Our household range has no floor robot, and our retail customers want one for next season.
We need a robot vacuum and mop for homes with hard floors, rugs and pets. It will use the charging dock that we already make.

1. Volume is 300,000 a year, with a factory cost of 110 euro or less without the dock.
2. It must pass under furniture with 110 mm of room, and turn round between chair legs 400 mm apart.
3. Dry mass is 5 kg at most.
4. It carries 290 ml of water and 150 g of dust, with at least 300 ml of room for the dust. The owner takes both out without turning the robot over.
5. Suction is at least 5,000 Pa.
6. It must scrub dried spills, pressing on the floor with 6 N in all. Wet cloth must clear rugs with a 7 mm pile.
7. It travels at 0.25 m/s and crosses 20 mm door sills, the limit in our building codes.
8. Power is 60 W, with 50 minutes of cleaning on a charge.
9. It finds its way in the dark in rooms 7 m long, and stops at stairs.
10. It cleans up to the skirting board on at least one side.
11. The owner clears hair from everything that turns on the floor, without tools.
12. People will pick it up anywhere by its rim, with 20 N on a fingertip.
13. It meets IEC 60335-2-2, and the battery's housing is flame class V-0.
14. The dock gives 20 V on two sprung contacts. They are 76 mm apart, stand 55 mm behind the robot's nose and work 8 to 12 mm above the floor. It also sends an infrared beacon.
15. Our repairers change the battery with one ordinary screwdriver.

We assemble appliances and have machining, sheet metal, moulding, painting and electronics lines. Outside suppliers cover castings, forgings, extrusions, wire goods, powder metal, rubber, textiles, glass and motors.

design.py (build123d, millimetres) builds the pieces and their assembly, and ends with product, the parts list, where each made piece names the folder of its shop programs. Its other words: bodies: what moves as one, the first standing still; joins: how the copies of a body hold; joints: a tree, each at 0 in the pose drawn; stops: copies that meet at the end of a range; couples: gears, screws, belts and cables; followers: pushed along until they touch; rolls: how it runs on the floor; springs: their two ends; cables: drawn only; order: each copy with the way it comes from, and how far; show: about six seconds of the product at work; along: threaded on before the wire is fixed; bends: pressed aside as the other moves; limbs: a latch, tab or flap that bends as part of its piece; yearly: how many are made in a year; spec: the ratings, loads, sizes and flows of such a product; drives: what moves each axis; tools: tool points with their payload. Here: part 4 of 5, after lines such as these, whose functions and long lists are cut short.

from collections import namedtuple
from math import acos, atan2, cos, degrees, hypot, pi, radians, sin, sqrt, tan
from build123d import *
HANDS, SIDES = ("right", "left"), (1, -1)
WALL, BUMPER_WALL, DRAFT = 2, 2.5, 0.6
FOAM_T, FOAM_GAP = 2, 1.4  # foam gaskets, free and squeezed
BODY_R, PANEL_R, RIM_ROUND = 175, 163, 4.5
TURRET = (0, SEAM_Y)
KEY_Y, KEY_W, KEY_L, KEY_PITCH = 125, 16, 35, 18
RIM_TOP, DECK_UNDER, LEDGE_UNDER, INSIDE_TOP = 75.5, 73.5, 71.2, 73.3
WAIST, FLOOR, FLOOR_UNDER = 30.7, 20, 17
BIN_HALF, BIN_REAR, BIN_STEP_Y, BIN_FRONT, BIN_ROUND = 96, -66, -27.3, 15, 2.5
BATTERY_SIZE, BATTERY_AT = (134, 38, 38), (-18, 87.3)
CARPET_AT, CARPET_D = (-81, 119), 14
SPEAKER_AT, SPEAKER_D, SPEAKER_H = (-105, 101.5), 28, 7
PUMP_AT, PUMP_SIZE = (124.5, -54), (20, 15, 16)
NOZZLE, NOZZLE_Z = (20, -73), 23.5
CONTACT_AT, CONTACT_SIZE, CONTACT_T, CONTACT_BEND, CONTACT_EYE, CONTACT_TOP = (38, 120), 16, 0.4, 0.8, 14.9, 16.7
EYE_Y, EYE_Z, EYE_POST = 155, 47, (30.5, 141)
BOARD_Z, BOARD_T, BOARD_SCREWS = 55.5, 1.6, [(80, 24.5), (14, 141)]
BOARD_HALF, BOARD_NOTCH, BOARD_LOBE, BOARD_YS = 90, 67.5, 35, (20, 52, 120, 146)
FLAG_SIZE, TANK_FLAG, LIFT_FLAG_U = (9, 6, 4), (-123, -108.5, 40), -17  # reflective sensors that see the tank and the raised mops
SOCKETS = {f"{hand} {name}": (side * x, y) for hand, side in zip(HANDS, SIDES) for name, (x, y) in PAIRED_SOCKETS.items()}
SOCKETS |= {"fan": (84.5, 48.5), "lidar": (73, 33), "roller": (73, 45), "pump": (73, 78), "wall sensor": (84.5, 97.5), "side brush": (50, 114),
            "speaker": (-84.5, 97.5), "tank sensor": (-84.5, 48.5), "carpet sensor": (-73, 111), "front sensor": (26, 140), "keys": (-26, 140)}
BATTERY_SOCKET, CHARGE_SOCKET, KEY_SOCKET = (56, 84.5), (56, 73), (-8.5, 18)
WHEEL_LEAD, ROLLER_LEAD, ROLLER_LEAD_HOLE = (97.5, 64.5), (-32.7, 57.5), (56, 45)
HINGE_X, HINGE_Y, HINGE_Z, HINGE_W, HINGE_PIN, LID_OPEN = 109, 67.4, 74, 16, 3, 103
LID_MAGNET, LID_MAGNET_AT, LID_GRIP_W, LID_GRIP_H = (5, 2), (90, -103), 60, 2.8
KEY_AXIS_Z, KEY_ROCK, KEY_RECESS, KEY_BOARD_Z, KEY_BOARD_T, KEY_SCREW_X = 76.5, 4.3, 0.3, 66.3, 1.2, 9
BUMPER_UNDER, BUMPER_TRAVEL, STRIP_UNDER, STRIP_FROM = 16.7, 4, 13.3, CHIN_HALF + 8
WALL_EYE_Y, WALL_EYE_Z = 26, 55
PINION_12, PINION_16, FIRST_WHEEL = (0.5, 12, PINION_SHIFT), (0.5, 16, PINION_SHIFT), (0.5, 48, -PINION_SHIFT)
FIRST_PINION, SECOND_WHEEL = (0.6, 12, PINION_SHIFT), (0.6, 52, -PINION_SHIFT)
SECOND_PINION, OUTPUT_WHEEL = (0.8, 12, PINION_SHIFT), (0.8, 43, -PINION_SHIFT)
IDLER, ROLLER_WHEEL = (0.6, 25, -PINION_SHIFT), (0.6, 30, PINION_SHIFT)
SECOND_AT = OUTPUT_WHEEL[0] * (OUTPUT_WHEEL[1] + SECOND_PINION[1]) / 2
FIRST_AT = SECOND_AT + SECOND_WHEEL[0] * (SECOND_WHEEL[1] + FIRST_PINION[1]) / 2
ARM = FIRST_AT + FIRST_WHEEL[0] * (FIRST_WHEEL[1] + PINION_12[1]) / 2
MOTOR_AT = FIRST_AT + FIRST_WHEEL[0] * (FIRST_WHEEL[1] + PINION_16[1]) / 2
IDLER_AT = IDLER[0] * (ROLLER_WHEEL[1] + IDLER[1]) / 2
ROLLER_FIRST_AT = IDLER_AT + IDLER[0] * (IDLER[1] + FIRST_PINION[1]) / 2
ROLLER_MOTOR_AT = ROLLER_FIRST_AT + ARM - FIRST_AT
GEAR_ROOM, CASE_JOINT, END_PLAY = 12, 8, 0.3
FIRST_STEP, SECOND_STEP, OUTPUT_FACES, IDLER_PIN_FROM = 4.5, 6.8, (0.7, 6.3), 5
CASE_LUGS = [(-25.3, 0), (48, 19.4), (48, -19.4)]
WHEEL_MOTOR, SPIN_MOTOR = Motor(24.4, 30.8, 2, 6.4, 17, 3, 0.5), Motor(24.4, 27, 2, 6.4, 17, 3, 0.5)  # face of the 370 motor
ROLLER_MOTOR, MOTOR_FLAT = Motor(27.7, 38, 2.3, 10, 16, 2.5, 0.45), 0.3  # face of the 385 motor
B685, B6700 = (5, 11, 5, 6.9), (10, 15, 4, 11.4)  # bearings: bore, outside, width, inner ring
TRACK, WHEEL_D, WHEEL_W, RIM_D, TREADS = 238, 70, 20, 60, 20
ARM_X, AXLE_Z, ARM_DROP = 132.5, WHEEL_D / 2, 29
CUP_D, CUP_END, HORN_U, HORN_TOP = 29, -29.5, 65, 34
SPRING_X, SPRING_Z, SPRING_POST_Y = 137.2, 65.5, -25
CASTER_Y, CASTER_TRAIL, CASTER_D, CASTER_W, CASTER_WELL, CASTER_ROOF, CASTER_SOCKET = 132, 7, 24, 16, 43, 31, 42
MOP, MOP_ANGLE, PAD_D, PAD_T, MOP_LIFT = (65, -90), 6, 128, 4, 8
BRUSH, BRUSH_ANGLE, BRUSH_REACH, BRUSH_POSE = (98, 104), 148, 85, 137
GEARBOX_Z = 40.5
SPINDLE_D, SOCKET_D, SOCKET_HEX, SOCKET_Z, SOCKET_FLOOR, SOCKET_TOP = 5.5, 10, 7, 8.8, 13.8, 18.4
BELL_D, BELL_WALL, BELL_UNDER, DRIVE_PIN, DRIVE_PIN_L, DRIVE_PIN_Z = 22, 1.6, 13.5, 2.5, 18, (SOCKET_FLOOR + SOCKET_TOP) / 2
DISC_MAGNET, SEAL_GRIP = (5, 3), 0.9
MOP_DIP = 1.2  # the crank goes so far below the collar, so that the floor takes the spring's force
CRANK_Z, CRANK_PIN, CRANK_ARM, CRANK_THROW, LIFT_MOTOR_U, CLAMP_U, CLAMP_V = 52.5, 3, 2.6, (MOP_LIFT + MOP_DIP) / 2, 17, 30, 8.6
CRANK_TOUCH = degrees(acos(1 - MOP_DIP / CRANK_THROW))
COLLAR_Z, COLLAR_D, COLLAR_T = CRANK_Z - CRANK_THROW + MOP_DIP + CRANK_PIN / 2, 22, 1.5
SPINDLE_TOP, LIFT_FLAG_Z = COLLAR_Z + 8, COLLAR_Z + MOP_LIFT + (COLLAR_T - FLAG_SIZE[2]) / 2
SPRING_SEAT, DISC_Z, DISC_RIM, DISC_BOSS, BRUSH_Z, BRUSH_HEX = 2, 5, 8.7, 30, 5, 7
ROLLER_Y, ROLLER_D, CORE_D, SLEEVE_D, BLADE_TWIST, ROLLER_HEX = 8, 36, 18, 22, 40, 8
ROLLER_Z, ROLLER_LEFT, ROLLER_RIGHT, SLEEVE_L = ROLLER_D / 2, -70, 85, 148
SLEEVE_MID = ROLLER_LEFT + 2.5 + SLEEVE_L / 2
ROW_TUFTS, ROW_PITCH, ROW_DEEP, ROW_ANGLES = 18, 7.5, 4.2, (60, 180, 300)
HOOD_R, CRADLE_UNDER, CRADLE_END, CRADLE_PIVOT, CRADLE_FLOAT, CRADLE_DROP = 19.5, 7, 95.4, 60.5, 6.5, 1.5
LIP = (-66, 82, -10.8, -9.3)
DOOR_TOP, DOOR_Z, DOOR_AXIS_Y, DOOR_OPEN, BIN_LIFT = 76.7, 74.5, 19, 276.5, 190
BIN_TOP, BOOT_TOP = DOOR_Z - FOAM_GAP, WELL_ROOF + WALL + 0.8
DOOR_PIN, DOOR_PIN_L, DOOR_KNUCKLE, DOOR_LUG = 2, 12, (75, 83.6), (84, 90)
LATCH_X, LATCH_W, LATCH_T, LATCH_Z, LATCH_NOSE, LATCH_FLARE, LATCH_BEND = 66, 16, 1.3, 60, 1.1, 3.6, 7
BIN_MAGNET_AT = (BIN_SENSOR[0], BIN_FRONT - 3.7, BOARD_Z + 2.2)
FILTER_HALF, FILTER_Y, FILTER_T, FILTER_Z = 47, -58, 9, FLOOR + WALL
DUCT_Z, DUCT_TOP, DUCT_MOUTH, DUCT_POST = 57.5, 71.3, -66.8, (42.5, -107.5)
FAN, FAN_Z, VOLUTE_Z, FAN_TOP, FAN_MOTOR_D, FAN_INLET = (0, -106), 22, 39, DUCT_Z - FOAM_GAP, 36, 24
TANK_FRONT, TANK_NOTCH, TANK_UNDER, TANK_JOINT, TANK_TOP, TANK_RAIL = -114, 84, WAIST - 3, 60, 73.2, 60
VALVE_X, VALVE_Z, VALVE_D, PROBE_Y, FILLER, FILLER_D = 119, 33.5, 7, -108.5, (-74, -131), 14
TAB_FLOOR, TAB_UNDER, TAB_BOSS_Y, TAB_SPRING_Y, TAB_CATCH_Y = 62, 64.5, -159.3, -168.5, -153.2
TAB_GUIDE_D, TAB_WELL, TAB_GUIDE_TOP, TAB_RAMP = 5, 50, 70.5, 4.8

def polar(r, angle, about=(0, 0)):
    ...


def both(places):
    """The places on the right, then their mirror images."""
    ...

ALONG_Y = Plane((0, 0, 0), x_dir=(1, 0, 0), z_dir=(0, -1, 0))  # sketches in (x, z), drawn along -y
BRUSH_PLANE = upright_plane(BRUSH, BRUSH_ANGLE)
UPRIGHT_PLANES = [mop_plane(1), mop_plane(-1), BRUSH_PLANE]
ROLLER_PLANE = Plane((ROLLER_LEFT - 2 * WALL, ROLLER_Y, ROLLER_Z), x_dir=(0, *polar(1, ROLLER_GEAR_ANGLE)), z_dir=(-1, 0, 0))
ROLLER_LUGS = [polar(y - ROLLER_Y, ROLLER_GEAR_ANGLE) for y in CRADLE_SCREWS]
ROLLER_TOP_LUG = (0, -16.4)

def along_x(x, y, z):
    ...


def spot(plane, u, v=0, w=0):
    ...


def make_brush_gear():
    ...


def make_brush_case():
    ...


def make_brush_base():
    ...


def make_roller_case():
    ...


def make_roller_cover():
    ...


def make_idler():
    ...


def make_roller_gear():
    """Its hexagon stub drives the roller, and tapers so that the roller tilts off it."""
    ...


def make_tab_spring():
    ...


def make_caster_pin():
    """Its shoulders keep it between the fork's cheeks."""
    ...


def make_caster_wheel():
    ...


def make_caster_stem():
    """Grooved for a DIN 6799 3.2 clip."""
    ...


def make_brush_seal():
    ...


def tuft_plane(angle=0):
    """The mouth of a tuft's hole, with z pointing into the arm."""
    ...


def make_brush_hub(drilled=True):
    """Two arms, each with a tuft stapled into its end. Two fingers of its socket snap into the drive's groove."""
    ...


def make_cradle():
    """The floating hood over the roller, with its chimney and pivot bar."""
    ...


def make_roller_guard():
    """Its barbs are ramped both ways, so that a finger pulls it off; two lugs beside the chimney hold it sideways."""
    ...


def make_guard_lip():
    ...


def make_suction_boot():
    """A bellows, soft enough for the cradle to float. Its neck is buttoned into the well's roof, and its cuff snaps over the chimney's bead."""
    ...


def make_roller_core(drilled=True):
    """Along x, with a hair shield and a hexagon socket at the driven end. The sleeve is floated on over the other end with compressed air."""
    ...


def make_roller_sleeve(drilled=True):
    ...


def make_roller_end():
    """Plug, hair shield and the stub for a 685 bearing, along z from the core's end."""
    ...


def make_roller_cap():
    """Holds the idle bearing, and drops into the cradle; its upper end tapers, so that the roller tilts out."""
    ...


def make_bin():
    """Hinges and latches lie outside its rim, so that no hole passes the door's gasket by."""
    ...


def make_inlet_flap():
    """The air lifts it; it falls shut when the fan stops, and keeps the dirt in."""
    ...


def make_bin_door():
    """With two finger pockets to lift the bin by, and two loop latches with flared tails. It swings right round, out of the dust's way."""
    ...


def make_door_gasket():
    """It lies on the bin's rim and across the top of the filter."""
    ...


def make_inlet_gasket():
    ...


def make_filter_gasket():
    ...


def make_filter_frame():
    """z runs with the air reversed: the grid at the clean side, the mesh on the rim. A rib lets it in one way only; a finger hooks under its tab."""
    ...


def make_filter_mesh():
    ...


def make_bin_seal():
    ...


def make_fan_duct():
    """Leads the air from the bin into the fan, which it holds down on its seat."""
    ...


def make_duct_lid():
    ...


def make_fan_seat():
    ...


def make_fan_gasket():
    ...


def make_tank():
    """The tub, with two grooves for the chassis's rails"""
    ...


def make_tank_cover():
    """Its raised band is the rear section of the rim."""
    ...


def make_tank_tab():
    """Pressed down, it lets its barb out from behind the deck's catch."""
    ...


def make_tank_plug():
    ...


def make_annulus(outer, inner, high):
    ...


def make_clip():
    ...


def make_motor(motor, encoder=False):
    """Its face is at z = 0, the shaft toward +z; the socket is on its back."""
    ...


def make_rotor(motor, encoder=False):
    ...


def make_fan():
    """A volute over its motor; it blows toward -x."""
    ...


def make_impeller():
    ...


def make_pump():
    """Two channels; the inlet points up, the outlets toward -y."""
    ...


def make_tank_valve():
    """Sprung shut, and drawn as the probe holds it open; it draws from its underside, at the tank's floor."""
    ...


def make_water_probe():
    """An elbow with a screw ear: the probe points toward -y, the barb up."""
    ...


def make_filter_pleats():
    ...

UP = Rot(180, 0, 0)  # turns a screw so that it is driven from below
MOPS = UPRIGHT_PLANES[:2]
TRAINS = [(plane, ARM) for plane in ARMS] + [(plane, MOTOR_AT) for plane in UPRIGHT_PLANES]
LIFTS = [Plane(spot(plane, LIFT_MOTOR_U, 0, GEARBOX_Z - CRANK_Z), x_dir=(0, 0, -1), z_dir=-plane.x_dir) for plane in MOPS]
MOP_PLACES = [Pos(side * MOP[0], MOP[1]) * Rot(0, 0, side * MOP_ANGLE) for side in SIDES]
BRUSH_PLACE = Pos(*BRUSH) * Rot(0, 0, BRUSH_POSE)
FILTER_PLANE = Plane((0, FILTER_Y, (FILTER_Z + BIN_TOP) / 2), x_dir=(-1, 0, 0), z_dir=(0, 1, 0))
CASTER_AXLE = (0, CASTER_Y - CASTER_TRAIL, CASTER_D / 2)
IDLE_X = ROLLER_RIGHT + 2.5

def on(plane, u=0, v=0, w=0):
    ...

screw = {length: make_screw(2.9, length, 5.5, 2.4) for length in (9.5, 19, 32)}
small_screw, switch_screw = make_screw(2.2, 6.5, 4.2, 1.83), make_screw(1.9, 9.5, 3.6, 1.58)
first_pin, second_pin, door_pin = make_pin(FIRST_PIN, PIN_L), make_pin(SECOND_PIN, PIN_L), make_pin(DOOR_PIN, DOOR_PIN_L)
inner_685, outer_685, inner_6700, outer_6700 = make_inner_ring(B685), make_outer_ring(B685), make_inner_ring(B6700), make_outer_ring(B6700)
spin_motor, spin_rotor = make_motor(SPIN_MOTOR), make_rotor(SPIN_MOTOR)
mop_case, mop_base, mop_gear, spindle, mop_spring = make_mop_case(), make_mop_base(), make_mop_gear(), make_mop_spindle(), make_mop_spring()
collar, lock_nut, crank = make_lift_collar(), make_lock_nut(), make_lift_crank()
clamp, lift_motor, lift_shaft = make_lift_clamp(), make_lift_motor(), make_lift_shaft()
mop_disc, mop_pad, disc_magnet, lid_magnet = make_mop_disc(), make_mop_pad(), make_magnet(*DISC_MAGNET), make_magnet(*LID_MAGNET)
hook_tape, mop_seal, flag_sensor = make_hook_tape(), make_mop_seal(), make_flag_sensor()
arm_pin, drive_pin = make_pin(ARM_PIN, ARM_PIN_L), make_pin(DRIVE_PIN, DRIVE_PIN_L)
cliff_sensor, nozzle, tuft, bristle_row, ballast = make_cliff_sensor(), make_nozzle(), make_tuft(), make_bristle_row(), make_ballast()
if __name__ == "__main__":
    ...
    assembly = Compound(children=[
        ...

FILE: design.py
        Pos(0, CASTER_Y) * make_caster_stem(),  # Caster stem-1
        Pos(0, CASTER_Y, CASTER_SOCKET + 0.22) * make_clip(),  # Caster clip-1
        along_x(*CASTER_AXLE) * make_caster_wheel(),  # Caster wheel-1
        along_x(*CASTER_AXLE) * make_caster_pin(),  # Caster pin-1
        # mops and side brush
        *[on(plane) * mop_case for plane in MOPS],  # Mop case
        on(BRUSH_PLANE) * make_brush_case(),  # Brush case-1
        *[on(plane) * mop_base for plane in MOPS],  # Mop base
        on(BRUSH_PLANE) * make_brush_base(),  # Brush base-1
        *[on(plane, *at, -WALL) * UP * screw[19] for plane in UPRIGHT_PLANES for at in CASE_LUGS],  # Gearbox screw
        *[on(plane, MOTOR_AT, 0, -WALL) * spin_motor for plane in UPRIGHT_PLANES],  # Spin motor
        *[on(plane, MOTOR_AT, 0, -WALL) * spin_rotor for plane in UPRIGHT_PLANES],  # Spin rotor

        *[place * outer_6700 for place in [on(plane, 0, 0, -B6700[2]) for plane in UPRIGHT_PLANES] + [on(ROLLER_PLANE, 0, 0, -1)]],  # Hub bearing outer
        *[place * inner_6700 for place in [on(plane, 0, 0, -B6700[2]) for plane in UPRIGHT_PLANES] + [on(ROLLER_PLANE, 0, 0, -1)]],  # Hub bearing inner
        *[on(plane) * mop_gear for plane in MOPS],  # Mop gear
        *[place * spindle for place in MOP_PLACES],  # Mop spindle
        *[place * along_x(-DRIVE_PIN_L / 2, 0, DRIVE_PIN_Z) * drive_pin for place in MOP_PLACES],  # Drive pin
        *[place * Pos(0, 0, SOCKET_TOP) * mop_spring for place in MOP_PLACES],  # Mop spring
        *[place * Pos(0, 0, COLLAR_Z) * collar for place in MOP_PLACES],  # Lift collar
        *[place * Pos(0, 0, COLLAR_Z + COLLAR_T) * lock_nut for place in MOP_PLACES],  # Collar nut
        *[on(plane) * lift_motor for plane in LIFTS],  # Lift motor
        *[on(plane) * Rot(0, 0, CRANK_TOUCH) * lift_shaft for plane in LIFTS],  # Lift shaft
        *[on(plane) * Rot(0, 0, CRANK_TOUCH) * crank for plane in LIFTS],  # Lift crank
        *[on(plane, CLAMP_U, 0, GEARBOX_Z - CRANK_Z - 6) * clamp for plane in MOPS],  # Lift clamp
        *[on(plane, CLAMP_U, s * CLAMP_V, GEARBOX_Z - CRANK_Z - 6) * UP * small_screw for plane in MOPS for s in SIDES],  # Clamp screw
        *[on(plane, LIFT_FLAG_U, 0, GEARBOX_Z - LIFT_FLAG_Z) * UP * flag_sensor for plane in MOPS],  # Lift sensor
        *[place * mop_disc for place in MOP_PLACES],  # Mop disc
        *[place * Pos(0, 0, SOCKET_FLOOR - DISC_MAGNET[1]) * disc_magnet for place in MOP_PLACES],  # Disc magnet
        *[place * Pos(0, 0, PAD_T) * hook_tape for place in MOP_PLACES],  # Hook tape
        *[place * mop_pad for place in MOP_PLACES],  # Mop pad
        *[Pos(*at, FLOOR_UNDER - 1) * mop_seal for at in both([MOP])],  # Mop seal
        Pos(*BRUSH, FLOOR_UNDER - 1) * make_brush_seal(),  # Brush seal-1
        on(BRUSH_PLANE) * make_brush_gear(),  # Brush gear-1
        BRUSH_PLACE * make_brush_hub(),  # Brush hub-1
        *[BRUSH_PLACE * Rot(0, 0, angle) * tuft for angle in (0, 180)],  # Tuft
        # main roller
        Location() * make_cradle(),  # Cradle-1
        Location() * make_roller_guard(),  # Roller guard-1
        on(ALONG_Y, 0, 0, -LIP[3]) * make_guard_lip(),  # Guard lip-1
        Location() * make_suction_boot(),  # Suction boot-1
        on(ROLLER_PLANE) * make_roller_case(),  # Roller case-1
        on(ROLLER_PLANE) * make_roller_cover(),  # Roller cover-1
        on(ROLLER_PLANE, *ROLLER_TOP_LUG, CASE_JOINT + WALL) * screw[9.5],  # Roller cover screw-1
        *[on(ROLLER_PLANE, *at, CASE_JOINT + WALL) * screw[19] for at in ROLLER_LUGS],  # Cradle screw
        on(ROLLER_PLANE, ROLLER_MOTOR_AT, 0, -WALL) * make_motor(ROLLER_MOTOR),  # Roller motor-1
        on(ROLLER_PLANE, ROLLER_MOTOR_AT, 0, -WALL) * make_rotor(ROLLER_MOTOR),  # Roller rotor-1
        on(ROLLER_PLANE, IDLER_AT) * make_idler(),  # Idler-1
        on(ROLLER_PLANE, IDLER_AT, 0, IDLER_PIN_FROM) * second_pin,  # Idler pin-1
        on(ROLLER_PLANE) * make_roller_gear(),  # Roller gear-1
        Pos(0, ROLLER_Y, ROLLER_Z) * make_roller_core(),  # Roller core-1
        along_x(SLEEVE_MID, ROLLER_Y, ROLLER_Z) * make_roller_sleeve(),  # Roller sleeve-1
        *[along_x(SLEEVE_MID, ROLLER_Y, ROLLER_Z) * Rot(0, 0, angle) * bristle_row for angle in ROW_ANGLES],  # Bristle row
        along_x(SLEEVE_MID + SLEEVE_L / 2, ROLLER_Y, ROLLER_Z) * make_roller_end(),  # Roller end-1
        along_x(IDLE_X, ROLLER_Y, ROLLER_Z) * make_roller_cap(),  # Roller cap-1
        along_x(IDLE_X, ROLLER_Y, ROLLER_Z) * outer_685,  # Idle bearing outer-1
        along_x(IDLE_X, ROLLER_Y, ROLLER_Z) * inner_685,  # Idle bearing inner-1
        # air
        Location() * make_bin(),  # Bin-1
        Location() * make_bin_door(),  # Bin door-1
        Location() * make_inlet_flap(),  # Inlet flap-1
        Pos(*BIN_MAGNET_AT) * ALONG_Y.location * Pos(0, 0, -LID_MAGNET[1] / 2) * lid_magnet,  # Bin magnet-1
        *[along_x(x, DOOR_AXIS_Y, DOOR_Z) * door_pin for x in (DOOR_LUG[1] - DOOR_PIN_L, -DOOR_LUG[1])],  # Door pin
        Pos(0, 0, DOOR_Z - FOAM_T) * make_door_gasket(),  # Door gasket-1
        Pos(0, 0, BOOT_TOP + FOAM_GAP - FOAM_T) * make_inlet_gasket(),  # Inlet gasket-1
        on(FILTER_PLANE, 0, 0, -FOAM_T) * make_filter_gasket(),  # Filter gasket-1
        on(FILTER_PLANE) * make_filter_frame(),  # Filter frame-1
        on(FILTER_PLANE) * make_filter_pleats(),  # Filter pleats-1
        on(FILTER_PLANE, 0, 0, FILTER_T - 0.5) * make_filter_mesh(),  # Filter mesh-1
        on(ALONG_Y, 0, 0, -DUCT_MOUTH - FOAM_T) * make_bin_seal(),  # Bin seal-1
        Location() * make_fan_duct(),  # Fan duct-1
        Location() * make_duct_lid(),  # Duct lid-1
        *[Pos(*at, DUCT_Z + WALL) * screw[9.5] for at in both([DUCT_POST])],  # Duct screw
        Pos(*FAN, FAN_TOP) * make_fan_gasket(),  # Fan gasket-1
        Pos(*FAN) * make_fan(),  # Fan-1
        Pos(*FAN) * make_impeller(),  # Impeller-1
        Pos(*FAN) * make_fan_seat(),  # Fan seat-1
        # water
        Location() * make_tank(),  # Tank-1
        Location() * make_tank_cover(),  # Tank cover-1
        Location() * make_tank_tab(),  # Tank tab-1
        Pos(0, TAB_SPRING_Y, TAB_FLOOR) * make_tab_spring(),  # Tab spring-1
        Pos(0, TAB_BOSS_Y, TAB_GUIDE_TOP) * make_annulus(6, 2.7, 0.5),  # Tab washer-1
        Pos(0, TAB_BOSS_Y, TAB_GUIDE_TOP + 0.5) * small_screw,  # Tab screw-1
        Pos(*FILLER, TANK_TOP) * make_tank_plug(),  # Tank plug-1
        on(ALONG_Y, VALVE_X, VALVE_Z, -TANK_FRONT) * make_tank_valve(),  # Tank valve-1
        Pos(VALVE_X, PROBE_Y, VALVE_Z) * make_water_probe(),  # Water probe-1
        Pos(VALVE_X + 7, PROBE_Y - 0.5, VALVE_Z - 1) * small_screw,  # Probe screw-1
        Pos(*TANK_FLAG) * Rot(0, 0, -90) * flag_sensor,  # Tank sensor-1
        Pos(*PUMP_AT, FLOOR) * make_pump(),  # Pump-1
        *[Pos(*at) * nozzle for at in both([NOZZLE])],  # Nozzle
    ])


# ---------------------------------------------------------------- product

X, Y, Z = (1, 0, 0), (0, 1, 0), (0, 0, 1)
LEFTWARD, REARWARD, DOWN = (-1, 0, 0), (0, -1, 0), (0, 0, -1)
BLACK, GRAPHITE, CASE_GREY, GEAR_WHITE = "#1f1f21 plastic", "#353538 plastic", "#4a4c50 plastic", "#ecebe4 plastic"


def copies(name, count, first=1):
    return [f"{name}-{first + k}" for k in range(count)]


def made(material, finish, *names, **more):
    return {name: {"folder": name.lower().replace(" ", "_"), "material": material, "finish": finish, **more} for name in names}


def bought(what, *names, **more):
    return {name: {"bought": what, **more} for name in names}


def motor_unit(what, motor, stator, rotor, grams):
    threads = [{"male": False, "d": motor.thread, "pitch": motor.pitch, "from": [0, s * motor.screws / 2, 0], "to": [0, s * motor.screws / 2, -4]}
               for s in SIDES]
    can = bought(what, stator, material="steel", finish="zinc steel", grams=0.65 * grams, threads=threads)
    return can | bought(what, rotor, material="steel", finish="steel", grams=0.35 * grams)


def hinge_joint(name, carrier, at, axis, **more):
    return {"name": name, "type": "hinge", "on": carrier, "moves": name, "at": at, "axis": tuple(axis), **more}


def slide_joint(name, carrier, at, axis, travel, **more):
    return {"name": name, "type": "slide", "on": carrier, "moves": name, "at": at, "axis": axis, "range": travel, **more}


def put(names, way=None, travel=30, **more):
    return {"put": [names] if isinstance(names, str) else names, **({"from": tuple(way), "travel": travel} if way else {}), **more}


def group(name, *steps):
    return {"group": name, "steps": list(steps)}


pieces = {
    **made("PC-ABS V0", BLACK, "Chassis", "Bottom cover"),  # they enclose the battery
    **made("ABS", BLACK, "Deck", "Fan duct", "Duct lid", "Tank tab"),
    **made("ABS", "#29292a plastic", "Front panel"),
    **made("ABS", GRAPHITE, "Lid"),
    **made("ABS", "#38373c plastic", "Tank", "Tank cover"),
    **made("PC-ABS", BLACK, "Bumper", "Right strip", "Left strip", "Turret guard"),
    **made("zinc", "zinc", "Lid hinge"),
    **made("PC", "#2e2e30 plastic", "Key cap"),
    **made("PC", "#0b0a0e plastic", "Sensor window"),
    **made("aluminium 5052-H32", "#505053 anodised aluminium", "Turret disc"),
    **made("PBT-GF30", CASE_GREY, "Right arm", "Left arm", "Arm cover", "Mop case", "Mop base", "Brush case", "Brush base", "Roller case", "Roller cover",
           "Cradle", "Wheel", "Roller core"),
    **made("PBT-GF30", BLACK, "Right hood", "Left hood"),
    **made("ABS", CASE_GREY, "Mop disc", "Roller guard", "Filter frame"),
    **made("PC", "clear", "Bin", "Bin door"),
    **made("acetal (POM)", GEAR_WHITE, "First gear", "Wheel gear", "Mop gear", "Brush gear", "Roller gear", "Roller end", "Roller cap"),
    **made("PA6", "#d8cfae plastic", "Second gear", "Idler"),
    **made("PA6", BLACK, "Caster fork", "Brush hub"),
    **made("acetal (POM)", BLACK, "Caster wheel"),
    **made("alloy steel 42CrMo4", "steel", "Small pinion", "Roller pinion", "Lift crank"),
    **made("sintered steel", "steel", "Large pinion"),
    **made("sintered steel", "blackened steel", "Counterweight", "Ballast"),
    **made("cold-heading steel C10C", "zinc steel", "Axle", "Caster stem", "Caster pin"),
    **made("cold-heading steel C10C", "nickel", "Mop spindle",
           threads=[{"male": True, "d": 4, "pitch": 0.7, "from": [0, 0, COLLAR_Z + 0.7], "to": [0, 0, SPINDLE_TOP]}]),
    **made("stainless steel 304", "stainless steel", "Lift collar", "Lift clamp", "Mop spring", "Tab spring"),
    **made("spring steel", "steel", "Arm spring"),
    **made("stainless spring steel 301", "stainless steel", "Bumper spring", flexible=True),
    **made("phosphor bronze", "nickel", "Charging contact", flexible=True),
    **made("rubber NR", "black rubber", "Tyre"),
    **made("rubber NR", "#d9601f rubber", "Roller sleeve"),
    **made("rubber EPDM", "black rubber", "Guard lip", "Mop seal", "Brush seal"),
    **made("silicone", "grey rubber", "Key mat", "Suction boot", "Inlet flap", "Fan seat", "Tank plug"),
    **made("foam", "#3a3a3a foam", "Bin seal", "Fan gasket", "Door gasket", "Inlet gasket", "Filter gasket", "Battery pad"),
    **made("fabric", "#c9c9cc fabric", "Mop pad", "Filter mesh"),
    **made("FR4", "green", "Main board", "Key board"),
    **bought("TAPPING 2.9x9.5", "Deck screw", "Panel screw", "Lidar screw", "Bumper screw", "Cover screw", "Sensor screw", "Arm screw", "Hood screw",
             "Roller cover screw", "Duct screw", "Board screw"),
    **bought("TAPPING 2.9x19", "Gearbox screw", "Cradle screw"),
    **bought("TAPPING 2.9x32", "Weight screw"),
    **bought("TAPPING 2.2x6.5", "Key board screw", "Clamp screw", "Probe screw", "Spring screw", "Tab screw", "Hinge screw"),
    **bought("TAPPING 1.9x9.5", "Drop switch screw", "Bumper switch screw"),
    # The motors' screws come with a locking patch on the thread
    **bought("ISO7045 M3x5", "Motor screw"),
    **bought("ISO7045 M2.5x5", "Roller motor screw"),
    **bought("ISO10511 M4", "Collar nut"),
    **bought("ISO7089 M2.5", "Tab washer"),
    **bought("DIN6799 3.2", "Caster clip"),
    **bought("ISO2338 2x14", "First pin"),
    **bought("ISO2338 3x14", "Second pin"),
    **bought("knurled pin 3 x 14, grooved over half its length to ISO 8745", "Idler pin", material="steel", finish="steel"),
    **bought("ISO2338 4x10", "Arm pin"),
    **bought("spring pin 2.5 x 18, ISO 8752", "Drive pin", material="stainless steel 420", finish="stainless steel"),
    **bought("knurled pin 2 x 12, grooved to ISO 8745", "Door pin", material="stainless steel 304", finish="stainless steel"),
    **bought("MAGNET 5x3", "Disc magnet"),
    **bought("MAGNET 5x2", "Lid magnet", "Bin magnet"),
    **bought("BEARING 685", "Axle bearing outer", "Axle bearing inner", "Idle bearing outer", "Idle bearing inner"),
    **bought("ball bearing 6700, 10 x 15 x 4", "Hub bearing outer", "Hub bearing inner", material="steel", finish="steel"),
    **motor_unit("DC motor 370, 14.4 V 3 W, with magnetic encoder", WHEEL_MOTOR, "Wheel motor", "Wheel rotor", 56),
    **motor_unit("DC motor 24.4 x 27, 14.4 V 4 W", SPIN_MOTOR, "Spin motor", "Spin rotor", 42),
    **motor_unit("DC motor 385, 14.4 V 10 W", ROLLER_MOTOR, "Roller motor", "Roller rotor", 80),
    **bought("N20 gear motor 298:1 with short shaft, 12 V 0.5 W", "Lift motor", material="steel", finish="brass", grams=9.5),
    **bought("N20 gear motor 298:1 with short shaft, 12 V 0.5 W", "Lift shaft", material="steel", finish="steel", grams=0.6),
    **bought("lidar with its belt drive motor, 8 m, 5 V 1.5 W", "Lidar base", material="PC-ABS", finish=BLACK, grams=105),
    **bought("lidar with its belt drive motor, 8 m, 5 V 1.5 W", "Lidar head", material="PC", finish="#0b0a0e plastic", grams=60),
    **bought("brushless fan motor with volute and driver, 6000 Pa, 14.4 V 40 W", "Fan", material="PBT-GF30", finish=BLACK, grams=85),
    **bought("brushless fan motor with volute and driver, 6000 Pa, 14.4 V 40 W", "Impeller", material="PBT-GF30", finish=GEAR_WHITE, grams=25),
    **bought("lithium-ion battery pack 4S2P 14.4 V 5200 mAh, with protection and thermistor", "Battery", material="PVC", finish="#2f6fc0 plastic", grams=400),
    **bought("two-channel peristaltic pump 5 V 0.7 W", "Pump", material="PP", finish=GEAR_WHITE, grams=24),
    **bought("lever microswitch 12.8 x 5.8", "Lever switch", material="PBT-GF30", finish=BLACK, grams=0.7),
    **bought("lever microswitch 12.8 x 5.8", "Switch lever", material="stainless spring steel 301", finish="stainless steel", flexible=True),
    **bought("tact switch 6 x 6 x 5", "Key switch", material="PA6", finish=BLACK, grams=0.3),
    **bought("structured-light module, two line lasers and camera, 5 V 1 W", "Front sensor", material="PC-ABS", finish=BLACK, grams=18),
    **bought("infrared cliff sensor 3.3 V", "Cliff sensor", material="PC", finish="#2a1418 plastic", grams=2),
    **bought("infrared wall sensor 3.3 V", "Wall sensor", material="PC", finish="#0b0a0e plastic", grams=2),
    **bought("reflective infrared sensor 3.3 V", "Lift sensor", "Tank sensor", material="PC", finish="#2a1418 plastic", grams=0.5),
    **bought("ultrasonic carpet sensor 3.3 V", "Carpet sensor", material="aluminium", finish="aluminium", grams=4),
    **bought("loudspeaker 28 mm, 8 ohm 1 W", "Speaker", material="steel", finish="zinc steel", grams=9),
    **bought("hose elbow for 2 mm hose", "Nozzle", material="ABS", finish=GEAR_WHITE),
    **bought("self-closing tank valve with silicone lip, for a 3 mm probe", "Tank valve", material="ABS", finish=GEAR_WHITE),
    **bought("hose elbow with ear for 2 mm hose", "Water probe", material="PP", finish=GEAR_WHITE),
    **bought("pleated E11 filter paper", "Filter pleats", material="paper", finish="white paper", grams=4),
    **bought("self-adhesive hook tape", "Hook tape", material="fabric", finish="#8a8a8e fabric", grams=4),
    **bought("nylon bristle tufts with wire staples, a row of 18", "Bristle row", material="PA6", finish=BLACK, grams=2),
    **bought("nylon bristle tuft with wire staple", "Tuft", material="PA6", finish=BLACK, grams=0.3, flexible=True),
}

bodies = {
    "frame": ["Chassis-1"],
    "lid": ["Lid-1"] + copies("Lid hinge", 2) + copies("Hinge screw", 4) + copies("Lid magnet", 2),
    "key": ["Key cap-1"],
    "lidar": ["Lidar head-1"],
    "fan": ["Impeller-1"],
    "bumper": ["Bumper-1", "Sensor window-1", "Wall sensor-1", "Right strip-1", "Left strip-1"] + copies("Bumper screw", 4),
    "caster": ["Caster fork-1", "Caster stem-1", "Caster clip-1", "Caster pin-1"],
    "caster wheel": ["Caster wheel-1"],
    "cradle": ["Cradle-1", "Roller guard-1", "Guard lip-1", "Roller case-1", "Roller cover-1", "Roller cover screw-1", "Roller motor-1", "First pin-6",
               "Idler pin-1", "Hub bearing outer-4", "Roller cap-1", "Idle bearing outer-1"]
    + copies("Cradle screw", 2) + copies("Roller motor screw", 2),
    "roller": ["Roller core-1", "Roller sleeve-1", "Roller end-1", "Roller gear-1", "Hub bearing inner-4", "Idle bearing inner-1"] + copies("Bristle row", 3),
    "roller idler": ["Idler-1"],
    "roller first gear": ["First gear-6"],
    "roller rotor": ["Roller rotor-1", "Roller pinion-1"],
    "side brush": ["Brush gear-1", "Hub bearing inner-3", "Brush hub-1"] + copies("Tuft", 2),
    "bin": ["Bin-1", "Filter frame-1", "Filter pleats-1", "Filter mesh-1", "Filter gasket-1", "Inlet gasket-1", "Inlet flap-1", "Bin magnet-1"],
    "bin door": ["Bin door-1", "Door gasket-1"] + copies("Door pin", 2),
    "tank": ["Tank-1", "Tank cover-1", "Tank plug-1", "Tank valve-1", "Tab washer-1", "Tab screw-1", "Tab spring-1"],
    "tank tab": ["Tank tab-1"],
}
joints = [
    # Two pairs of magnets hold the lid shut, and its weight holds it open past upright
    hinge_joint("lid", "frame", (0, HINGE_Y, HINGE_Z), LEFTWARD, range=[0, LID_OPEN], holds_by="hand"),
    # The domes of its two switches bring the key back to the middle
    hinge_joint("key", "frame", (0, KEY_Y, KEY_AXIS_Z), X, range=[-KEY_ROCK, KEY_ROCK], holds_by="hand"),
    hinge_joint("lidar", "frame", (*TURRET, INSIDE_TOP), Z),
    hinge_joint("fan", "frame", (*FAN, VOLUTE_Z), Z),
    # The bumper also floats 2.5 to either side
    slide_joint("bumper", "frame", (0, BODY_R, WAIST), REARWARD, [0, BUMPER_TRAVEL]),
    hinge_joint("caster", "frame", (0, CASTER_Y, CASTER_ROOF), Z),
    hinge_joint("caster wheel", "caster", CASTER_AXLE, X),
    # The cradle rides on the floor by its own weight, and hangs on its stop when the robot is lifted
    hinge_joint("cradle", "frame", (0, CRADLE_PIVOT, ROLLER_Z), LEFTWARD, range=[-CRADLE_DROP, CRADLE_FLOAT], holds_by="load", lifted=True),
    *[hinge_joint(name, "cradle", spot(ROLLER_PLANE, u), X)
      for name, u in (("roller", 0), ("roller idler", IDLER_AT), ("roller first gear", ROLLER_FIRST_AT), ("roller rotor", ROLLER_MOTOR_AT))],
    hinge_joint("side brush", "frame", spot(BRUSH_PLANE, 0), Z),
    slide_joint("bin", "frame", (0, BIN_STEP_Y, FLOOR), Z, [0, BIN_LIFT], comes_out=True, holds_by="hand", after={"lid": LID_OPEN}),
    hinge_joint("bin door", "bin", (0, DOOR_AXIS_Y, DOOR_Z), LEFTWARD, range=[0, DOOR_OPEN], holds_by="hand",
                after={"lid": LID_OPEN, "bin": BIN_LIFT, "right bin latch": LATCH_BEND, "left bin latch": LATCH_BEND}),
    slide_joint("tank", "frame", (0, TANK_FRONT, WAIST), REARWARD, [0, 70], comes_out=True, after={"tank tab": TAB_UNDER - TAB_FLOOR}),
    slide_joint("tank tab", "tank", (0, TAB_BOSS_Y, TAB_UNDER), DOWN, [0, TAB_UNDER - TAB_FLOOR]),
]
stops = [
    {"joint": "lid", "at": 0, "between": ["Lid-1", "Deck-1"]},
    {"joint": "lid", "at": LID_OPEN, "between": ["Lid-1", "Front panel-1"]},
    *[{"joint": "key", "at": s * KEY_ROCK, "between": ["Key cap-1", "Deck-1"]} for s in SIDES],
    *[{"joint": "bumper", "at": at, "between": ["Right strip-1", "Bottom cover-1"]} for at in (0, BUMPER_TRAVEL)],
    {"joint": "cradle", "at": -CRADLE_DROP, "between": ["Cradle-1", "Bottom cover-1"]},
    {"joint": "cradle", "at": CRADLE_FLOAT, "between": ["Cradle-1", "Chassis-1"]},
    {"joint": "bin", "at": 0, "between": ["Bin-1", "Chassis-1"]},
    *[{"joint": "bin door", "at": at, "between": ["Bin door-1", "Bin-1"]} for at in (0, DOOR_OPEN)],
    {"joint": "tank", "at": 0, "between": ["Tank-1", "Chassis-1"]},
    {"joint": "tank tab", "at": 0, "between": ["Tank tab-1", "Tab washer-1"]},
    {"joint": "tank tab", "at": TAB_UNDER - TAB_FLOOR, "between": ["Tank tab-1", "Tank cover-1"]},
]
couples = [
    {"follows": "roller idler", "drive": "roller", "ratio": -ROLLER_WHEEL[1] / IDLER[1], "between": ["Idler-1", "Roller gear-1"]},
    {"follows": "roller first gear", "drive": "roller idler", "ratio": -IDLER[1] / FIRST_PINION[1], "between": ["First gear-6", "Idler-1"]},
    {"follows": "roller rotor", "drive": "roller first gear", "ratio": -FIRST_WHEEL[1] / PINION_12[1], "between": ["Roller pinion-1", "First gear-6"]},
]
# Motor torque x ratio x efficiency: roller 8 mN m x 10 x 0.8; wheels 5.5 x 62 x 0.75; mops and side brush 4.5 x 47 x 0.75
drives = [
    {"joint": "roller", "by": ["Roller motor-1", "Roller rotor-1"], "rated": 0.064, "peak": 0.3, "speed": 7200},
    {"joint": "side brush", "by": ["Spin motor-3", "Spin rotor-3"], "rated": 0.155, "peak": 0.6, "speed": 960},
    {"joint": "lidar", "by": ["Lidar base-1", "Lidar head-1"], "rated": 0.004, "peak": 0.015, "speed": 1800},
    {"joint": "fan", "by": ["Fan-1", "Impeller-1"], "rated": 0.01, "peak": 0.02, "speed": 180000},
]
joins = [
    *[[name, holder, "glue"] for name, holder in zip(copies("Lid magnet", 4), ("Lid-1", "Lid-1", "Deck-1", "Deck-1"))],
    ["Key mat-1", "Deck-1", "press"], ["Turret disc-1", "Turret guard-1", "glue"], ["Sensor window-1", "Bumper-1", "glue"],
    ["Wall sensor-1", "Bumper-1", "glue"],
    *[[name, "Key board-1", "solder"] for name in copies("Key switch", 2)],
    *[[name, "Bottom cover-1", "snap"] for name in copies("Charging contact", 2)], ["Battery pad-1", "Bottom cover-1", "glue"],
    *[[name, "Chassis-1", "snap"] for name in copies("Cliff sensor", 6) + ["Pump-1"]], ["Fan seat-1", "Chassis-1", "press"],
    *[[name, "Chassis-1", "glue"] for name in copies("Mop seal", 2) + copies("Nozzle", 2) + ["Brush seal-1", "Carpet sensor-1", "Speaker-1", "Tank sensor-1"]],
    ["Suction boot-1", "Chassis-1", "snap"],
    *[[name, "Chassis-1", "glue"] for name in copies("Ballast", 2)],
    ["Caster stem-1", "Caster fork-1", "press"], ["Caster pin-1", "Caster fork-1", "snap"], ["Caster clip-1", "Caster stem-1", "snap"],
    ["Roller guard-1", "Cradle-1", "snap"], ["Guard lip-1", "Roller guard-1", "glue"], ["First pin-6", "Roller case-1", "press"],
    ["First pin-6", "Roller cover-1", "press"], ["Idler pin-1", "Roller cover-1", "press"], ["Roller pinion-1", "Roller rotor-1", "glue"],
    ["Hub bearing outer-4", "Roller case-1", "press"], ["Hub bearing inner-4", "Roller gear-1", "press"], ["Idle bearing outer-1", "Roller cap-1", "press"],
    ["Idle bearing inner-1", "Roller end-1", "press"],
    ["Roller sleeve-1", "Roller core-1", "press"], ["Roller end-1", "Roller core-1", "press"],
    *[[name, "Roller core-1", "press"] for name in copies("Bristle row", 3)],
    *[[name, "Brush hub-1", "press"] for name in copies("Tuft", 2)], ["Brush hub-1", "Brush gear-1", "snap"],
    *[[name, "Bin door-1", "press"] for name in copies("Door pin", 2)],
    ["Filter pleats-1", "Filter frame-1", "glue"], ["Filter mesh-1", "Filter frame-1", "glue"], ["Filter gasket-1", "Filter frame-1", "glue"],
    ["Door gasket-1", "Bin door-1", "glue"], ["Inlet gasket-1", "Bin-1", "glue"], ["Inlet flap-1", "Bin-1", "press"], ["Bin magnet-1", "Bin-1", "glue"],
    ["Duct lid-1", "Fan duct-1", "weld"], ["Bin seal-1", "Fan duct-1", "glue"], ["Fan gasket-1", "Fan-1", "glue"], ["Fan-1", "Fan seat-1", "press"],
    ["Tank cover-1", "Tank-1", "weld"], ["Tank plug-1", "Tank cover-1", "press"], ["Tank valve-1", "Tank-1", "glue"],
]
springs = [{"copy": "Tab spring-1", "from": ["tank", (0, TAB_SPRING_Y, TAB_FLOOR)], "to": ["tank tab", (0, TAB_SPRING_Y, DECK_UNDER)]}]
followers, modules = [], []


def three_stage_train(k, name, carrier, axis, case, output, motor, rotor, pinion, pinion_teeth):
    """Adds the bodies, joints and couples of train k, and gives the steps that fit its motor and its gears."""
    plane, motor_at = TRAINS[k - 1]
    inside, outside = plane.z_dir, -plane.z_dir
    driver, driver_copy = name, output
    stages = [("second gear", SECOND_AT, [f"Second gear-{k}"], OUTPUT_WHEEL[1] / SECOND_PINION[1]),
              ("first gear", FIRST_AT, [f"First gear-{k}"], SECOND_WHEEL[1] / FIRST_PINION[1]),
              ("rotor", motor_at, [pinion, rotor], FIRST_WHEEL[1] / pinion_teeth)]
    for stage, u, members, ratio in stages:
        bodies[f"{name} {stage}"] = members
        joints.append(hinge_joint(f"{name} {stage}", carrier, spot(plane, u), axis))
        couples.append({"follows": f"{name} {stage}", "drive": driver, "ratio": -ratio, "between": [members[0], driver_copy]})
        driver, driver_copy = f"{name} {stage}", members[0]
    joins.extend([[pinion, rotor, "glue"]] + [[f"{pin} pin-{k}", half, "press"] for pin in ("First", "Second") for half in case])
    motor_steps = [put([f"First pin-{k}", f"Second pin-{k}"], inside), put([motor, rotor], outside, 45), put(copies("Motor screw", 2, 2 * k - 1), inside),
                   put(pinion, inside)]
    return motor_steps, [put(f"First gear-{k}", inside), put(output, inside, 45), put(f"Second gear-{k}", inside)]

for k, (hand, side) in enumerate(zip(HANDS, SIDES), 1):
    arm, wheel_name, case, hood = f"{hand} arm", f"{hand} wheel", f"{hand.title()} arm-1", f"{hand.title()} hood-1"
    outers, inners, outboard, inboard = copies("Axle bearing outer", 2, 2 * k - 1), copies("Axle bearing inner", 2, 2 * k - 1), (side, 0, 0), (-side, 0, 0)
    bodies[arm] = [case, f"Arm cover-{k}", f"Arm pin-{k}", f"Wheel motor-{k}", f"First pin-{k}", f"Second pin-{k}", *outers,
                   *copies("Arm screw", 3, 3 * k - 2), *copies("Motor screw", 2, 2 * k - 1)]
    bodies[wheel_name] = [f"Wheel-{k}", f"Tyre-{k}", f"Axle-{k}", f"Wheel gear-{k}"] + inners
    joints += [hinge_joint(arm, "frame", (side * TRACK / 2, ARM, AXLE_Z), X, range=[0, ARM_DROP], lifted=True),
               hinge_joint(wheel_name, arm, (side * TRACK / 2, 0, AXLE_Z), X)]
    stops += [{"joint": arm, "at": at, "between": [case, hood]} for at in (0, ARM_DROP)]
    springs.append({"copy": f"Arm spring-{k}", "from": ["frame", (side * SPRING_X, SPRING_POST_Y, SPRING_Z)], "to": [arm, (side * SPRING_X, HORN_U, SPRING_Z)]})
    drives.append({"joint": wheel_name, "by": [f"Wheel motor-{k}", f"Wheel rotor-{k}"], "rated": 0.25, "peak": 0.8, "speed": 490})
    joins += [[name, case, "press"] for name in outers]
    joins += [[f"Tyre-{k}", f"Wheel-{k}", "press"], [f"Wheel gear-{k}", f"Axle-{k}", "press"], [f"Arm pin-{k}", f"Arm cover-{k}", "press"]]
    motor_steps, gear_steps = three_stage_train(k, wheel_name, arm, X, (case, f"Arm cover-{k}"), f"Wheel gear-{k}", f"Wheel motor-{k}", f"Wheel rotor-{k}",
        f"Small pinion-{k}", PINION_12[1])
    modules += [group(f"{hand} tyred wheel", put(f"Wheel-{k}"), put(f"Tyre-{k}", outboard)),
                group(arm, put(case), put([outers[0], inners[0]], outboard), put([outers[1], inners[1]], inboard), *motor_steps,
                      put(f"@{hand} tyred wheel", inboard), put(f"Axle-{k}", inboard, 40),
                      *gear_steps, put(f"Arm cover-{k}", outboard), put(copies("Arm screw", 3, 3 * k - 2), outboard), put(f"Arm pin-{k}", outboard))]

    mop, lift, crank_name, centre = f"{hand} mop", f"{hand} mop lift", f"{hand} lift crank", (side * MOP[0], MOP[1])
    bodies[mop] = [f"Mop gear-{k}", f"Hub bearing inner-{k}", f"Mop spring-{k}"]
    bodies[lift] = [f"{name}-{k}" for name in ("Mop spindle", "Drive pin", "Lift collar", "Collar nut", "Mop disc", "Disc magnet", "Hook tape", "Mop pad")]
    bodies[crank_name] = [f"Lift crank-{k}", f"Lift shaft-{k}"]
    # The lift's sensor sees the raised collar, and the motor's current tells of either stop, both at dead centre. The driver's limit sets the peak.
    # At the lower stop the floor, not the crank, holds the pad up
    crank_range = [-CRANK_TOUCH, 180 - CRANK_TOUCH]
    joints += [hinge_joint(mop, "frame", (*centre, GEARBOX_Z), Z), slide_joint(lift, mop, (*centre, GEARBOX_Z), Z, [-MOP_DIP, MOP_LIFT], lifted=True),
               hinge_joint(crank_name, "frame", spot(LIFTS[k - 1], 0), LIFTS[k - 1].z_dir, range=crank_range, lifted=True)]
    stops += [{"joint": crank_name, "at": at, "between": [f"Lift crank-{k}", f"Mop case-{k}"]} for at in crank_range]
    followers.append({"joint": lift, "between": [f"Lift collar-{k}", f"Lift crank-{k}"], "toward": -1})
    springs.append({"copy": f"Mop spring-{k}", "from": [mop, (*centre, GEARBOX_Z - SPRING_SEAT)], "to": [lift, (*centre, SOCKET_TOP)]})
    drives += [{"joint": mop, "by": [f"Spin motor-{k}", f"Spin rotor-{k}"], "rated": 0.155, "peak": 0.6, "speed": 1110},
               {"joint": crank_name, "by": [f"Lift motor-{k}", f"Lift shaft-{k}"], "rated": 0.07, "peak": 0.12, "speed": 180}]
    joins += [[f"Hub bearing outer-{k}", f"Mop case-{k}", "press"], [f"Hub bearing inner-{k}", f"Mop gear-{k}", "press"],
              [f"Drive pin-{k}", f"Mop spindle-{k}", "press"], [f"Lift sensor-{k}", f"Mop case-{k}", "glue"],
              [f"Lift crank-{k}", f"Lift shaft-{k}", "glue"], [f"Disc magnet-{k}", f"Mop disc-{k}", "glue"],
              [f"Disc magnet-{k}", f"Mop spindle-{k}", "magnet"], [f"Hook tape-{k}", f"Mop disc-{k}", "glue"],
              [f"Mop pad-{k}", f"Hook tape-{k}", "glue"]]  # hook and loop: the pad peels off for washing
    motor_steps, gear_steps = three_stage_train(k + 2, mop, "frame", Z, (f"Mop case-{k}", f"Mop base-{k}"), f"Mop gear-{k}", f"Spin motor-{k}",
        f"Spin rotor-{k}", f"Large pinion-{k}", PINION_16[1])
    modules += [group(f"{hand} lift", put([f"Lift motor-{k}", f"Lift shaft-{k}"]), put(f"Lift crank-{k}", LIFTS[k - 1].z_dir)),
                group(f"{hand} mop gears", put(f"Mop gear-{k}"), put(f"Second gear-{k + 2}", MOPS[k - 1].x_dir)),  # the second gear reaches in over the bell
                group(f"{hand} mop spindle", put(f"Mop spindle-{k}"), put(f"Drive pin-{k}", MOPS[k - 1].x_dir)),
                group(f"{hand} mop drive", put(f"Mop case-{k}"), put([f"Hub bearing outer-{k}", f"Hub bearing inner-{k}"], DOWN), *motor_steps, gear_steps[0],
                      put(f"@{hand} mop gears", DOWN, 45), put(f"Mop base-{k}", DOWN),
                      put(f"@{hand} lift", Z), put(f"Lift clamp-{k}", Z), put(copies("Clamp screw", 2, 2 * k - 1), Z),
                      put(f"Mop spring-{k}", DOWN), put(f"@{hand} mop spindle", DOWN, 55), put(f"Lift collar-{k}", Z), put(f"Collar nut-{k}", Z),
                      put(f"Lift sensor-{k}", Z)),
                group(f"{hand} mop disc", put(f"Mop disc-{k}"), put(f"Disc magnet-{k}", Z), put(f"Hook tape-{k}", DOWN), put(f"Mop pad-{k}", DOWN))]

joins += [["Hub bearing outer-3", "Brush case-1", "press"], ["Hub bearing inner-3", "Brush gear-1", "press"]]
motor_steps, gear_steps = three_stage_train(5, "side brush", "frame", Z, ("Brush case-1", "Brush base-1"), "Brush gear-1", "Spin motor-3", "Spin rotor-3",
                                            "Large pinion-3", PINION_16[1])
modules += [
    group("side brush drive", put("Brush case-1"), put(["Hub bearing outer-3", "Hub bearing inner-3"], DOWN), *motor_steps, *gear_steps,
          put("Brush base-1", DOWN, 40)),
    group("side brush", put("Brush hub-1"),
          *[put(name, -Plane(BRUSH_PLACE * tuft_plane(angle).location).z_dir) for name, angle in zip(copies("Tuft", 2), (0, 180))]),
    group("caster wheel", put("Caster wheel-1"), put("Caster pin-1", X)),
    group("caster", put("Caster fork-1"), put("Caster stem-1", DOWN, 40), put("@caster wheel", DOWN)),
    group("roller cover", put("Roller cover-1"), put("Idler pin-1", X)),
    group("roller drive", put("Roller case-1"), put(["Hub bearing outer-4", "Hub bearing inner-4"], LEFTWARD), put("First pin-6", LEFTWARD),
          put(["Roller motor-1", "Roller rotor-1"], X),
          put(copies("Roller motor screw", 2), LEFTWARD), put("Roller pinion-1", LEFTWARD), put("First gear-6", LEFTWARD), put("Roller gear-1", LEFTWARD),
          put("Idler-1", LEFTWARD), put("@roller cover", LEFTWARD), put("Roller cover screw-1", LEFTWARD)),
    group("roller cap", put("Roller cap-1"), put(["Idle bearing outer-1", "Idle bearing inner-1"], LEFTWARD)),
    group("roller", put("Roller core-1"), put("Roller sleeve-1", X, 155),
          *[put(name, (0, *polar(1, angle + BLADE_TWIST / 2))) for name, angle in zip(copies("Bristle row", 3), ROW_ANGLES)], put("Roller end-1", X),
          put("@roller cap", X)),
    group("roller guard", put("Roller guard-1"), put("Guard lip-1", DOWN)),
    group("roller unit", put("Cradle-1"), put("@roller", DOWN, 40), put("@roller drive", LEFTWARD, 50), put(copies("Cradle screw", 2), LEFTWARD),
          put("@roller guard", DOWN)),
    group("fan duct", put("Fan duct-1"), put("Duct lid-1", Z), put("Bin seal-1", Y)),
    group("filter", put("Filter frame-1"), put("Filter pleats-1", Y), put("Filter mesh-1", Y), put("Filter gasket-1", REARWARD)),
    group("bin door", put("Bin door-1"), put("Door gasket-1", DOWN)),
    group("bin", put("Bin-1"), put("Inlet gasket-1", DOWN, 40), put(["Inlet flap-1", "Bin magnet-1"], Z), put("@filter", Z, 60),
          put("@bin door", path=[(0, -1, 0), (0, 0, 30)]), put("Door pin-1", X), put("Door pin-2", LEFTWARD)),
    group("tank", put("Tank-1"), put("Tank valve-1", Y), put("Tank cover-1", Z), put("Tank plug-1", Z), put("Tab spring-1", Z), put("Tank tab-1", Z),
          put("Tab washer-1", Z), put("Tab screw-1", Z)),
    group("key board", put("Key board-1"), put(copies("Key switch", 2), Z)),
    group("lid", put("Lid-1"), put(copies("Lid hinge", 2) + copies("Lid magnet", 2), DOWN), put(copies("Hinge screw", 4), DOWN)),
    group("deck", put("Deck-1"), put(["Lever switch-3", "Switch lever-3"], DOWN), put(["Lever switch-4", "Switch lever-4"], DOWN),
          put(copies("Bumper switch screw", 2), DOWN), put(copies("Lid magnet", 2, 3), Z), put("Key mat-1", DOWN), put("@key board", DOWN),
          put(copies("Key board screw", 2), DOWN),
          put(["Lidar base-1", "Lidar head-1"], Z), put("Turret guard-1", Z), put(copies("Lidar screw", 4), Z), put("Turret disc-1", Z), put("Key cap-1", Z),
          put("@lid", Z, 40), put("Front panel-1", Z), put(copies("Panel screw", 4), DOWN)),
    group("bumper", put("Bumper-1"), put("Sensor window-1", REARWARD), put("Wall sensor-1", LEFTWARD)),
    group("bottom cover", put("Bottom cover-1"), put(copies("Charging contact", 2), DOWN), put("Battery pad-1", Z)),
]
order = modules + [
    put("Chassis-1"),
    put(copies("Cliff sensor", 6) + copies("Nozzle", 2) + ["Carpet sensor-1", "Tank sensor-1", "Speaker-1", "Pump-1", "Fan seat-1", "Water probe-1",
        "Bumper spring-1"], Z, 60),
    put(["Counterweight-1"] + copies("Ballast", 2), Z, 60),
    put(copies("Weight screw", 2) + copies("Spring screw", 2) + ["Probe screw-1"], Z, 60),
    put(copies("Mop seal", 2) + ["Brush seal-1"], DOWN),
    *[put(name, Z, 70) for name in ("@right mop drive", "@left mop drive", "@side brush drive")], put(copies("Gearbox screw", 9), Z, 60),
    put(["Fan-1", "Impeller-1"], Z, 60), put("Fan gasket-1", Z), put("@fan duct", Z), put(copies("Duct screw", 2), Z),
    put("@right arm", Z, 80), put("@left arm", Z, 80), put(["Right hood-1", "Left hood-1"], Z, 60), put(copies("Hood screw", 6), DOWN),
    put(["Lever switch-1", "Switch lever-1"], Z), put(["Lever switch-2", "Switch lever-2"], Z), put(copies("Drop switch screw", 2), Z),
    put(copies("Arm spring", 2), Z),
    put("@caster", DOWN, 50), put("Caster clip-1", LEFTWARD, 8),
    put("@roller unit", DOWN, 60), put("Suction boot-1", Z, 40),
    put("Front sensor-1", Z, 40), put(copies("Sensor screw", 2), Z), put("Main board-1", Z), put(copies("Board screw", 4), Z),
    put("@tank", REARWARD, 70), put("@bin", Z, 60), put("@deck", Z, 60), put(copies("Deck screw", 6), DOWN, 60),
    put("@bumper", Y, 185), put(["Right strip-1", "Left strip-1"], DOWN), put(copies("Bumper screw", 4), DOWN),
    put("Battery-1", DOWN, 50), put("@bottom cover", DOWN), put(copies("Cover screw", 8), DOWN),
    put("@side brush", DOWN), put("@right mop disc", DOWN), put("@left mop disc", DOWN),
]


def cable(d, finish, *corners, ends_on="frame", loose=1):
    """A run through the corners, bent to 3.3 diameters; its last points move with the body that it ends on."""
    points = [Vector(corner) for corner in corners]
    ways = [(b - a).normalized() for a, b in zip(points, points[1:])]
    through = [(points[0], ways[0])]
    for corner, before, after in zip(points[1:], ways, ways[1:]):
        setback = 3.3 * d * tan(radians(before.get_angle(after)) / 2)
        through += [(corner - before * setback, before), (corner + after * setback, after)]
    through.append((points[-1], ways[-1]))
    through = [step for k, step in enumerate(through) if k == 0 or (step[0] - through[k - 1][0]).length > 0.5]
    route = [[ends_on if k >= len(through) - loose else "frame", tuple(at), tuple(way)] for k, (at, way) in enumerate(through)]
    return {"d": d, "finish": finish, "through": route}


def strand(pole, socket, d, finish, high, *corners, side=1, spread=0, **more):
    """One side of a lead. It rises from its plug on the main board to the height given; corners are those of the right side."""
    (x, y), aside = SOCKETS[socket], Vector(side, 1, 1) * 0.38 * d * pole
    points = [*[(x, y + spread * pole, z) for z in (BOARD_Z + BOARD_T + 3.5, high)], *[(side * u, v, w) for u, v, w in corners]]
    return cable(d, MINUS if pole < 0 else finish, *[Vector(point) + aside for point in points], **more)


def lead(*run, **more):
    """Plus with any signal cores, and minus beside it."""
    return [strand(pole, *run, **more) for pole in SIDES]


# Supply rails, all on the main board:
#   BATT 14.4 V, 8 A fuse, from the battery's three-wire lead (plus, minus, thermistor). Only the charger and the main switch hang on it.
#   DOCK 20 V, 2 A fuse, from the two charging contacts. A BQ24610 charges at 1.2 A to 16.8 V, with its own shunts, timer and temperature window.
#   VBAT, from BATT through the main switch (P-FET), which the power key or the dock closes and the controller holds. It feeds
#     the wheel motors (DRV8871 bridges, limited to 0.8 A each; six-core leads, which carry the encoders' 3.3 V and two channels too),
#     the mop motors and the side brush (MOSFETs, 1.5 A peak each) and the roller (MOSFET, 3 A peak), each with a shunt that tells of a jam,
#     the lift motors (DRV8870, limited to 85 mA each; five-core leads, which carry the lift sensors too)
#     and the fan (own driver, 2.8 A; plus, minus, speed command, tacho). The left mop's socket is wired the other way round.
#   5 V, 2 A, stepped down from VBAT or DOCK, whichever is higher: lidar, front sensor, pump (MOSFET), speaker stage and mapping module.
#   3.3 V, 0.5 A, from 5 V: controller, gyro, encoders, key board, six cliff sensors, wall, carpet, tank and lift sensors,
#     and on the board the bin's magnetic switch and the two receivers of the dock's beacon.
#   Bumper, wheel-drop and key switches pull controller inputs low. There are no brakes and no stop button: a key, a cliff, a dropped wheel,
#   a jam or a missing bin makes the controller switch every driver off, and a long press or a flat pack makes it open the main switch.
# A lead of several cores is drawn as two strands
# The leads to the deck, the bumper, the bottom cover, the battery and the roller motor have 100 more length than is drawn, so that these come out
# still plugged in. It lies folded beside the lidar's cup, behind the bumper, in the battery's pocket and in the roller's well
# The pump's lead ends in the robot's only JST ZH plug, so that no switch's lead goes into its 5 V socket.
# A wheel's lead is plugged into its motor, and its other plug passed up through the hood, before the hood goes on.
POWER, SIGNAL, SENSOR, MINUS, HOSE = "red rubber", "yellow rubber", "blue rubber", "black rubber", "white rubber"
THIN, MOTOR_LEAD, FAN_LEAD, HOSE_D = 1, 1.3, 1.8, 3
cables = [
    *[strand(pole, "fan", FAN_LEAD, POWER, 70, (100, 28, 70), (100, -73, 70), (38, -73, 66), (38, -73, 33.5), (34, -88, 33.5),
             *[(x, FAN[1] - 3.5 * pole, 33.5) for x in (34, 21.4 - 0.7 * pole)], spread=1.8) for pole in SIDES],
    *lead("pump", THIN, POWER, 66.5, (96, 46, 66.5), (100, 24, 63), (100, -45, 63), (112, -45, 63),
          *[(PUMP_AT[0] - 3, PUMP_AT[1], z) for z in (63, FLOOR + 36)]),
    *lead("roller", MOTOR_LEAD, POWER, 68.5, *[(*ROLLER_LEAD_HOLE, z) for z in (68.5, 45.5)], (ROLLER_LEAD[0], ROLLER_LEAD_HOLE[1], 45.5),
          *[(*ROLLER_LEAD, z) for z in (45.5, 38.8)], ends_on="cradle"),
    *lead("lidar", MOTOR_LEAD, SIGNAL, 70, (58, 33, 70), (58, 33, 56.3), (-30, 44, 56.3), (-44, 44, 56.3)),
    *lead("side brush", MOTOR_LEAD, POWER, 71, (34, 126, 71), spot(BRUSH_PLANE, MOTOR_AT + 8.7, 3.5, GEARBOX_Z - 71)),
    *lead("wall sensor", THIN, SENSOR, 66.5, (133, 92, 66.5), (155, 60, 64), (155, WALL_EYE_Y, WALL_EYE_Z), (164.5, WALL_EYE_Y, WALL_EYE_Z),
          ends_on="bumper", loose=3),
    *lead("speaker", THIN, SIGNAL, 66.5, *[(-BOARD_HALF - 2, SPEAKER_AT[1], z) for z in (66.5, 26)], (SPEAKER_AT[0] + 8, SPEAKER_AT[1], 26)),
    *lead("carpet sensor", THIN, SENSOR, 66.5, *[(-BOARD_HALF - 2, 108.5, z) for z in (66.5, 26)], (*polar(CARPET_D / 2, 220, CARPET_AT), 26)),
    *lead("tank sensor", THIN, SENSOR, 70, (-100, 28, 70), (-100, -66, 70), (-104, -106, 70),
          *[(TANK_FLAG[0], -106, z) for z in (70, TANK_FLAG[2] + FLAG_SIZE[2])]),
    *lead("front sensor", MOTOR_LEAD, SIGNAL, 67.5, (20, 154, 67.5), (20, 154, EYE_Z + 7)),
    *lead("keys", THIN, SIGNAL, 69.5, (KEY_SOCKET[0] - 1, KEY_Y + KEY_SOCKET[1], 69.5)),
    *[cable(2, finish, (BATTERY_AT[0] + BATTERY_SIZE[0] / 2, BATTERY_SOCKET[1] + y, 28), (BATTERY_SOCKET[0], BATTERY_SOCKET[1] + y, 28),
            (BATTERY_SOCKET[0], BATTERY_SOCKET[1] + y, BOARD_Z - 4))
      for finish, y in ((POWER, -4), (SIGNAL, 0), (MINUS, 4))],
    cable(MOTOR_LEAD, POWER, (46, CONTACT_AT[1], CONTACT_EYE), (50, 114, CONTACT_EYE), (53, 100, CONTACT_EYE),
          (CHARGE_SOCKET[0] - 1, CHARGE_SOCKET[1], CONTACT_EYE), (CHARGE_SOCKET[0] - 1, CHARGE_SOCKET[1], BOARD_Z - 3.5)),
    cable(MOTOR_LEAD, MINUS, (-30, CONTACT_AT[1], CONTACT_EYE), (-22, 107.3, CONTACT_EYE), (47, 107.3, CONTACT_EYE), (58, 98, CONTACT_EYE),
          (CHARGE_SOCKET[0] + 1, CHARGE_SOCKET[1], CONTACT_EYE), (CHARGE_SOCKET[0] + 1, CHARGE_SOCKET[1], BOARD_Z - 3.5)),
    # water: tank to pump, then to each nozzle
    cable(HOSE_D, HOSE, (VALVE_X, PROBE_Y, VALVE_Z + 8), (VALVE_X, PROBE_Y, 59), (138.5, -92, 59), (138.5, -72, 59), (PUMP_AT[0] + 7, PUMP_AT[1], 59),
          (PUMP_AT[0] + 7, PUMP_AT[1], FLOOR + 21)),
    cable(HOSE_D, HOSE, (PUMP_AT[0] - 3.5, -65.5, NOZZLE_Z + 1), (PUMP_AT[0] - 3.5, -76, NOZZLE_Z + 1), (85, -72, NOZZLE_Z), (50, -73, NOZZLE_Z),
          (NOZZLE[0] + 8, NOZZLE[1], NOZZLE_Z)),
    cable(HOSE_D, HOSE, (PUMP_AT[0] + 3.5, -65.5, NOZZLE_Z + 1), (PUMP_AT[0] + 3.5, -80, NOZZLE_Z + 1), (85, -75.5, NOZZLE_Z), (50, -76.3, NOZZLE_Z),
          (14, -79.5, NOZZLE_Z), (-2, NOZZLE[1], NOZZLE_Z), (8 - NOZZLE[0], NOZZLE[1], NOZZLE_Z)),
]
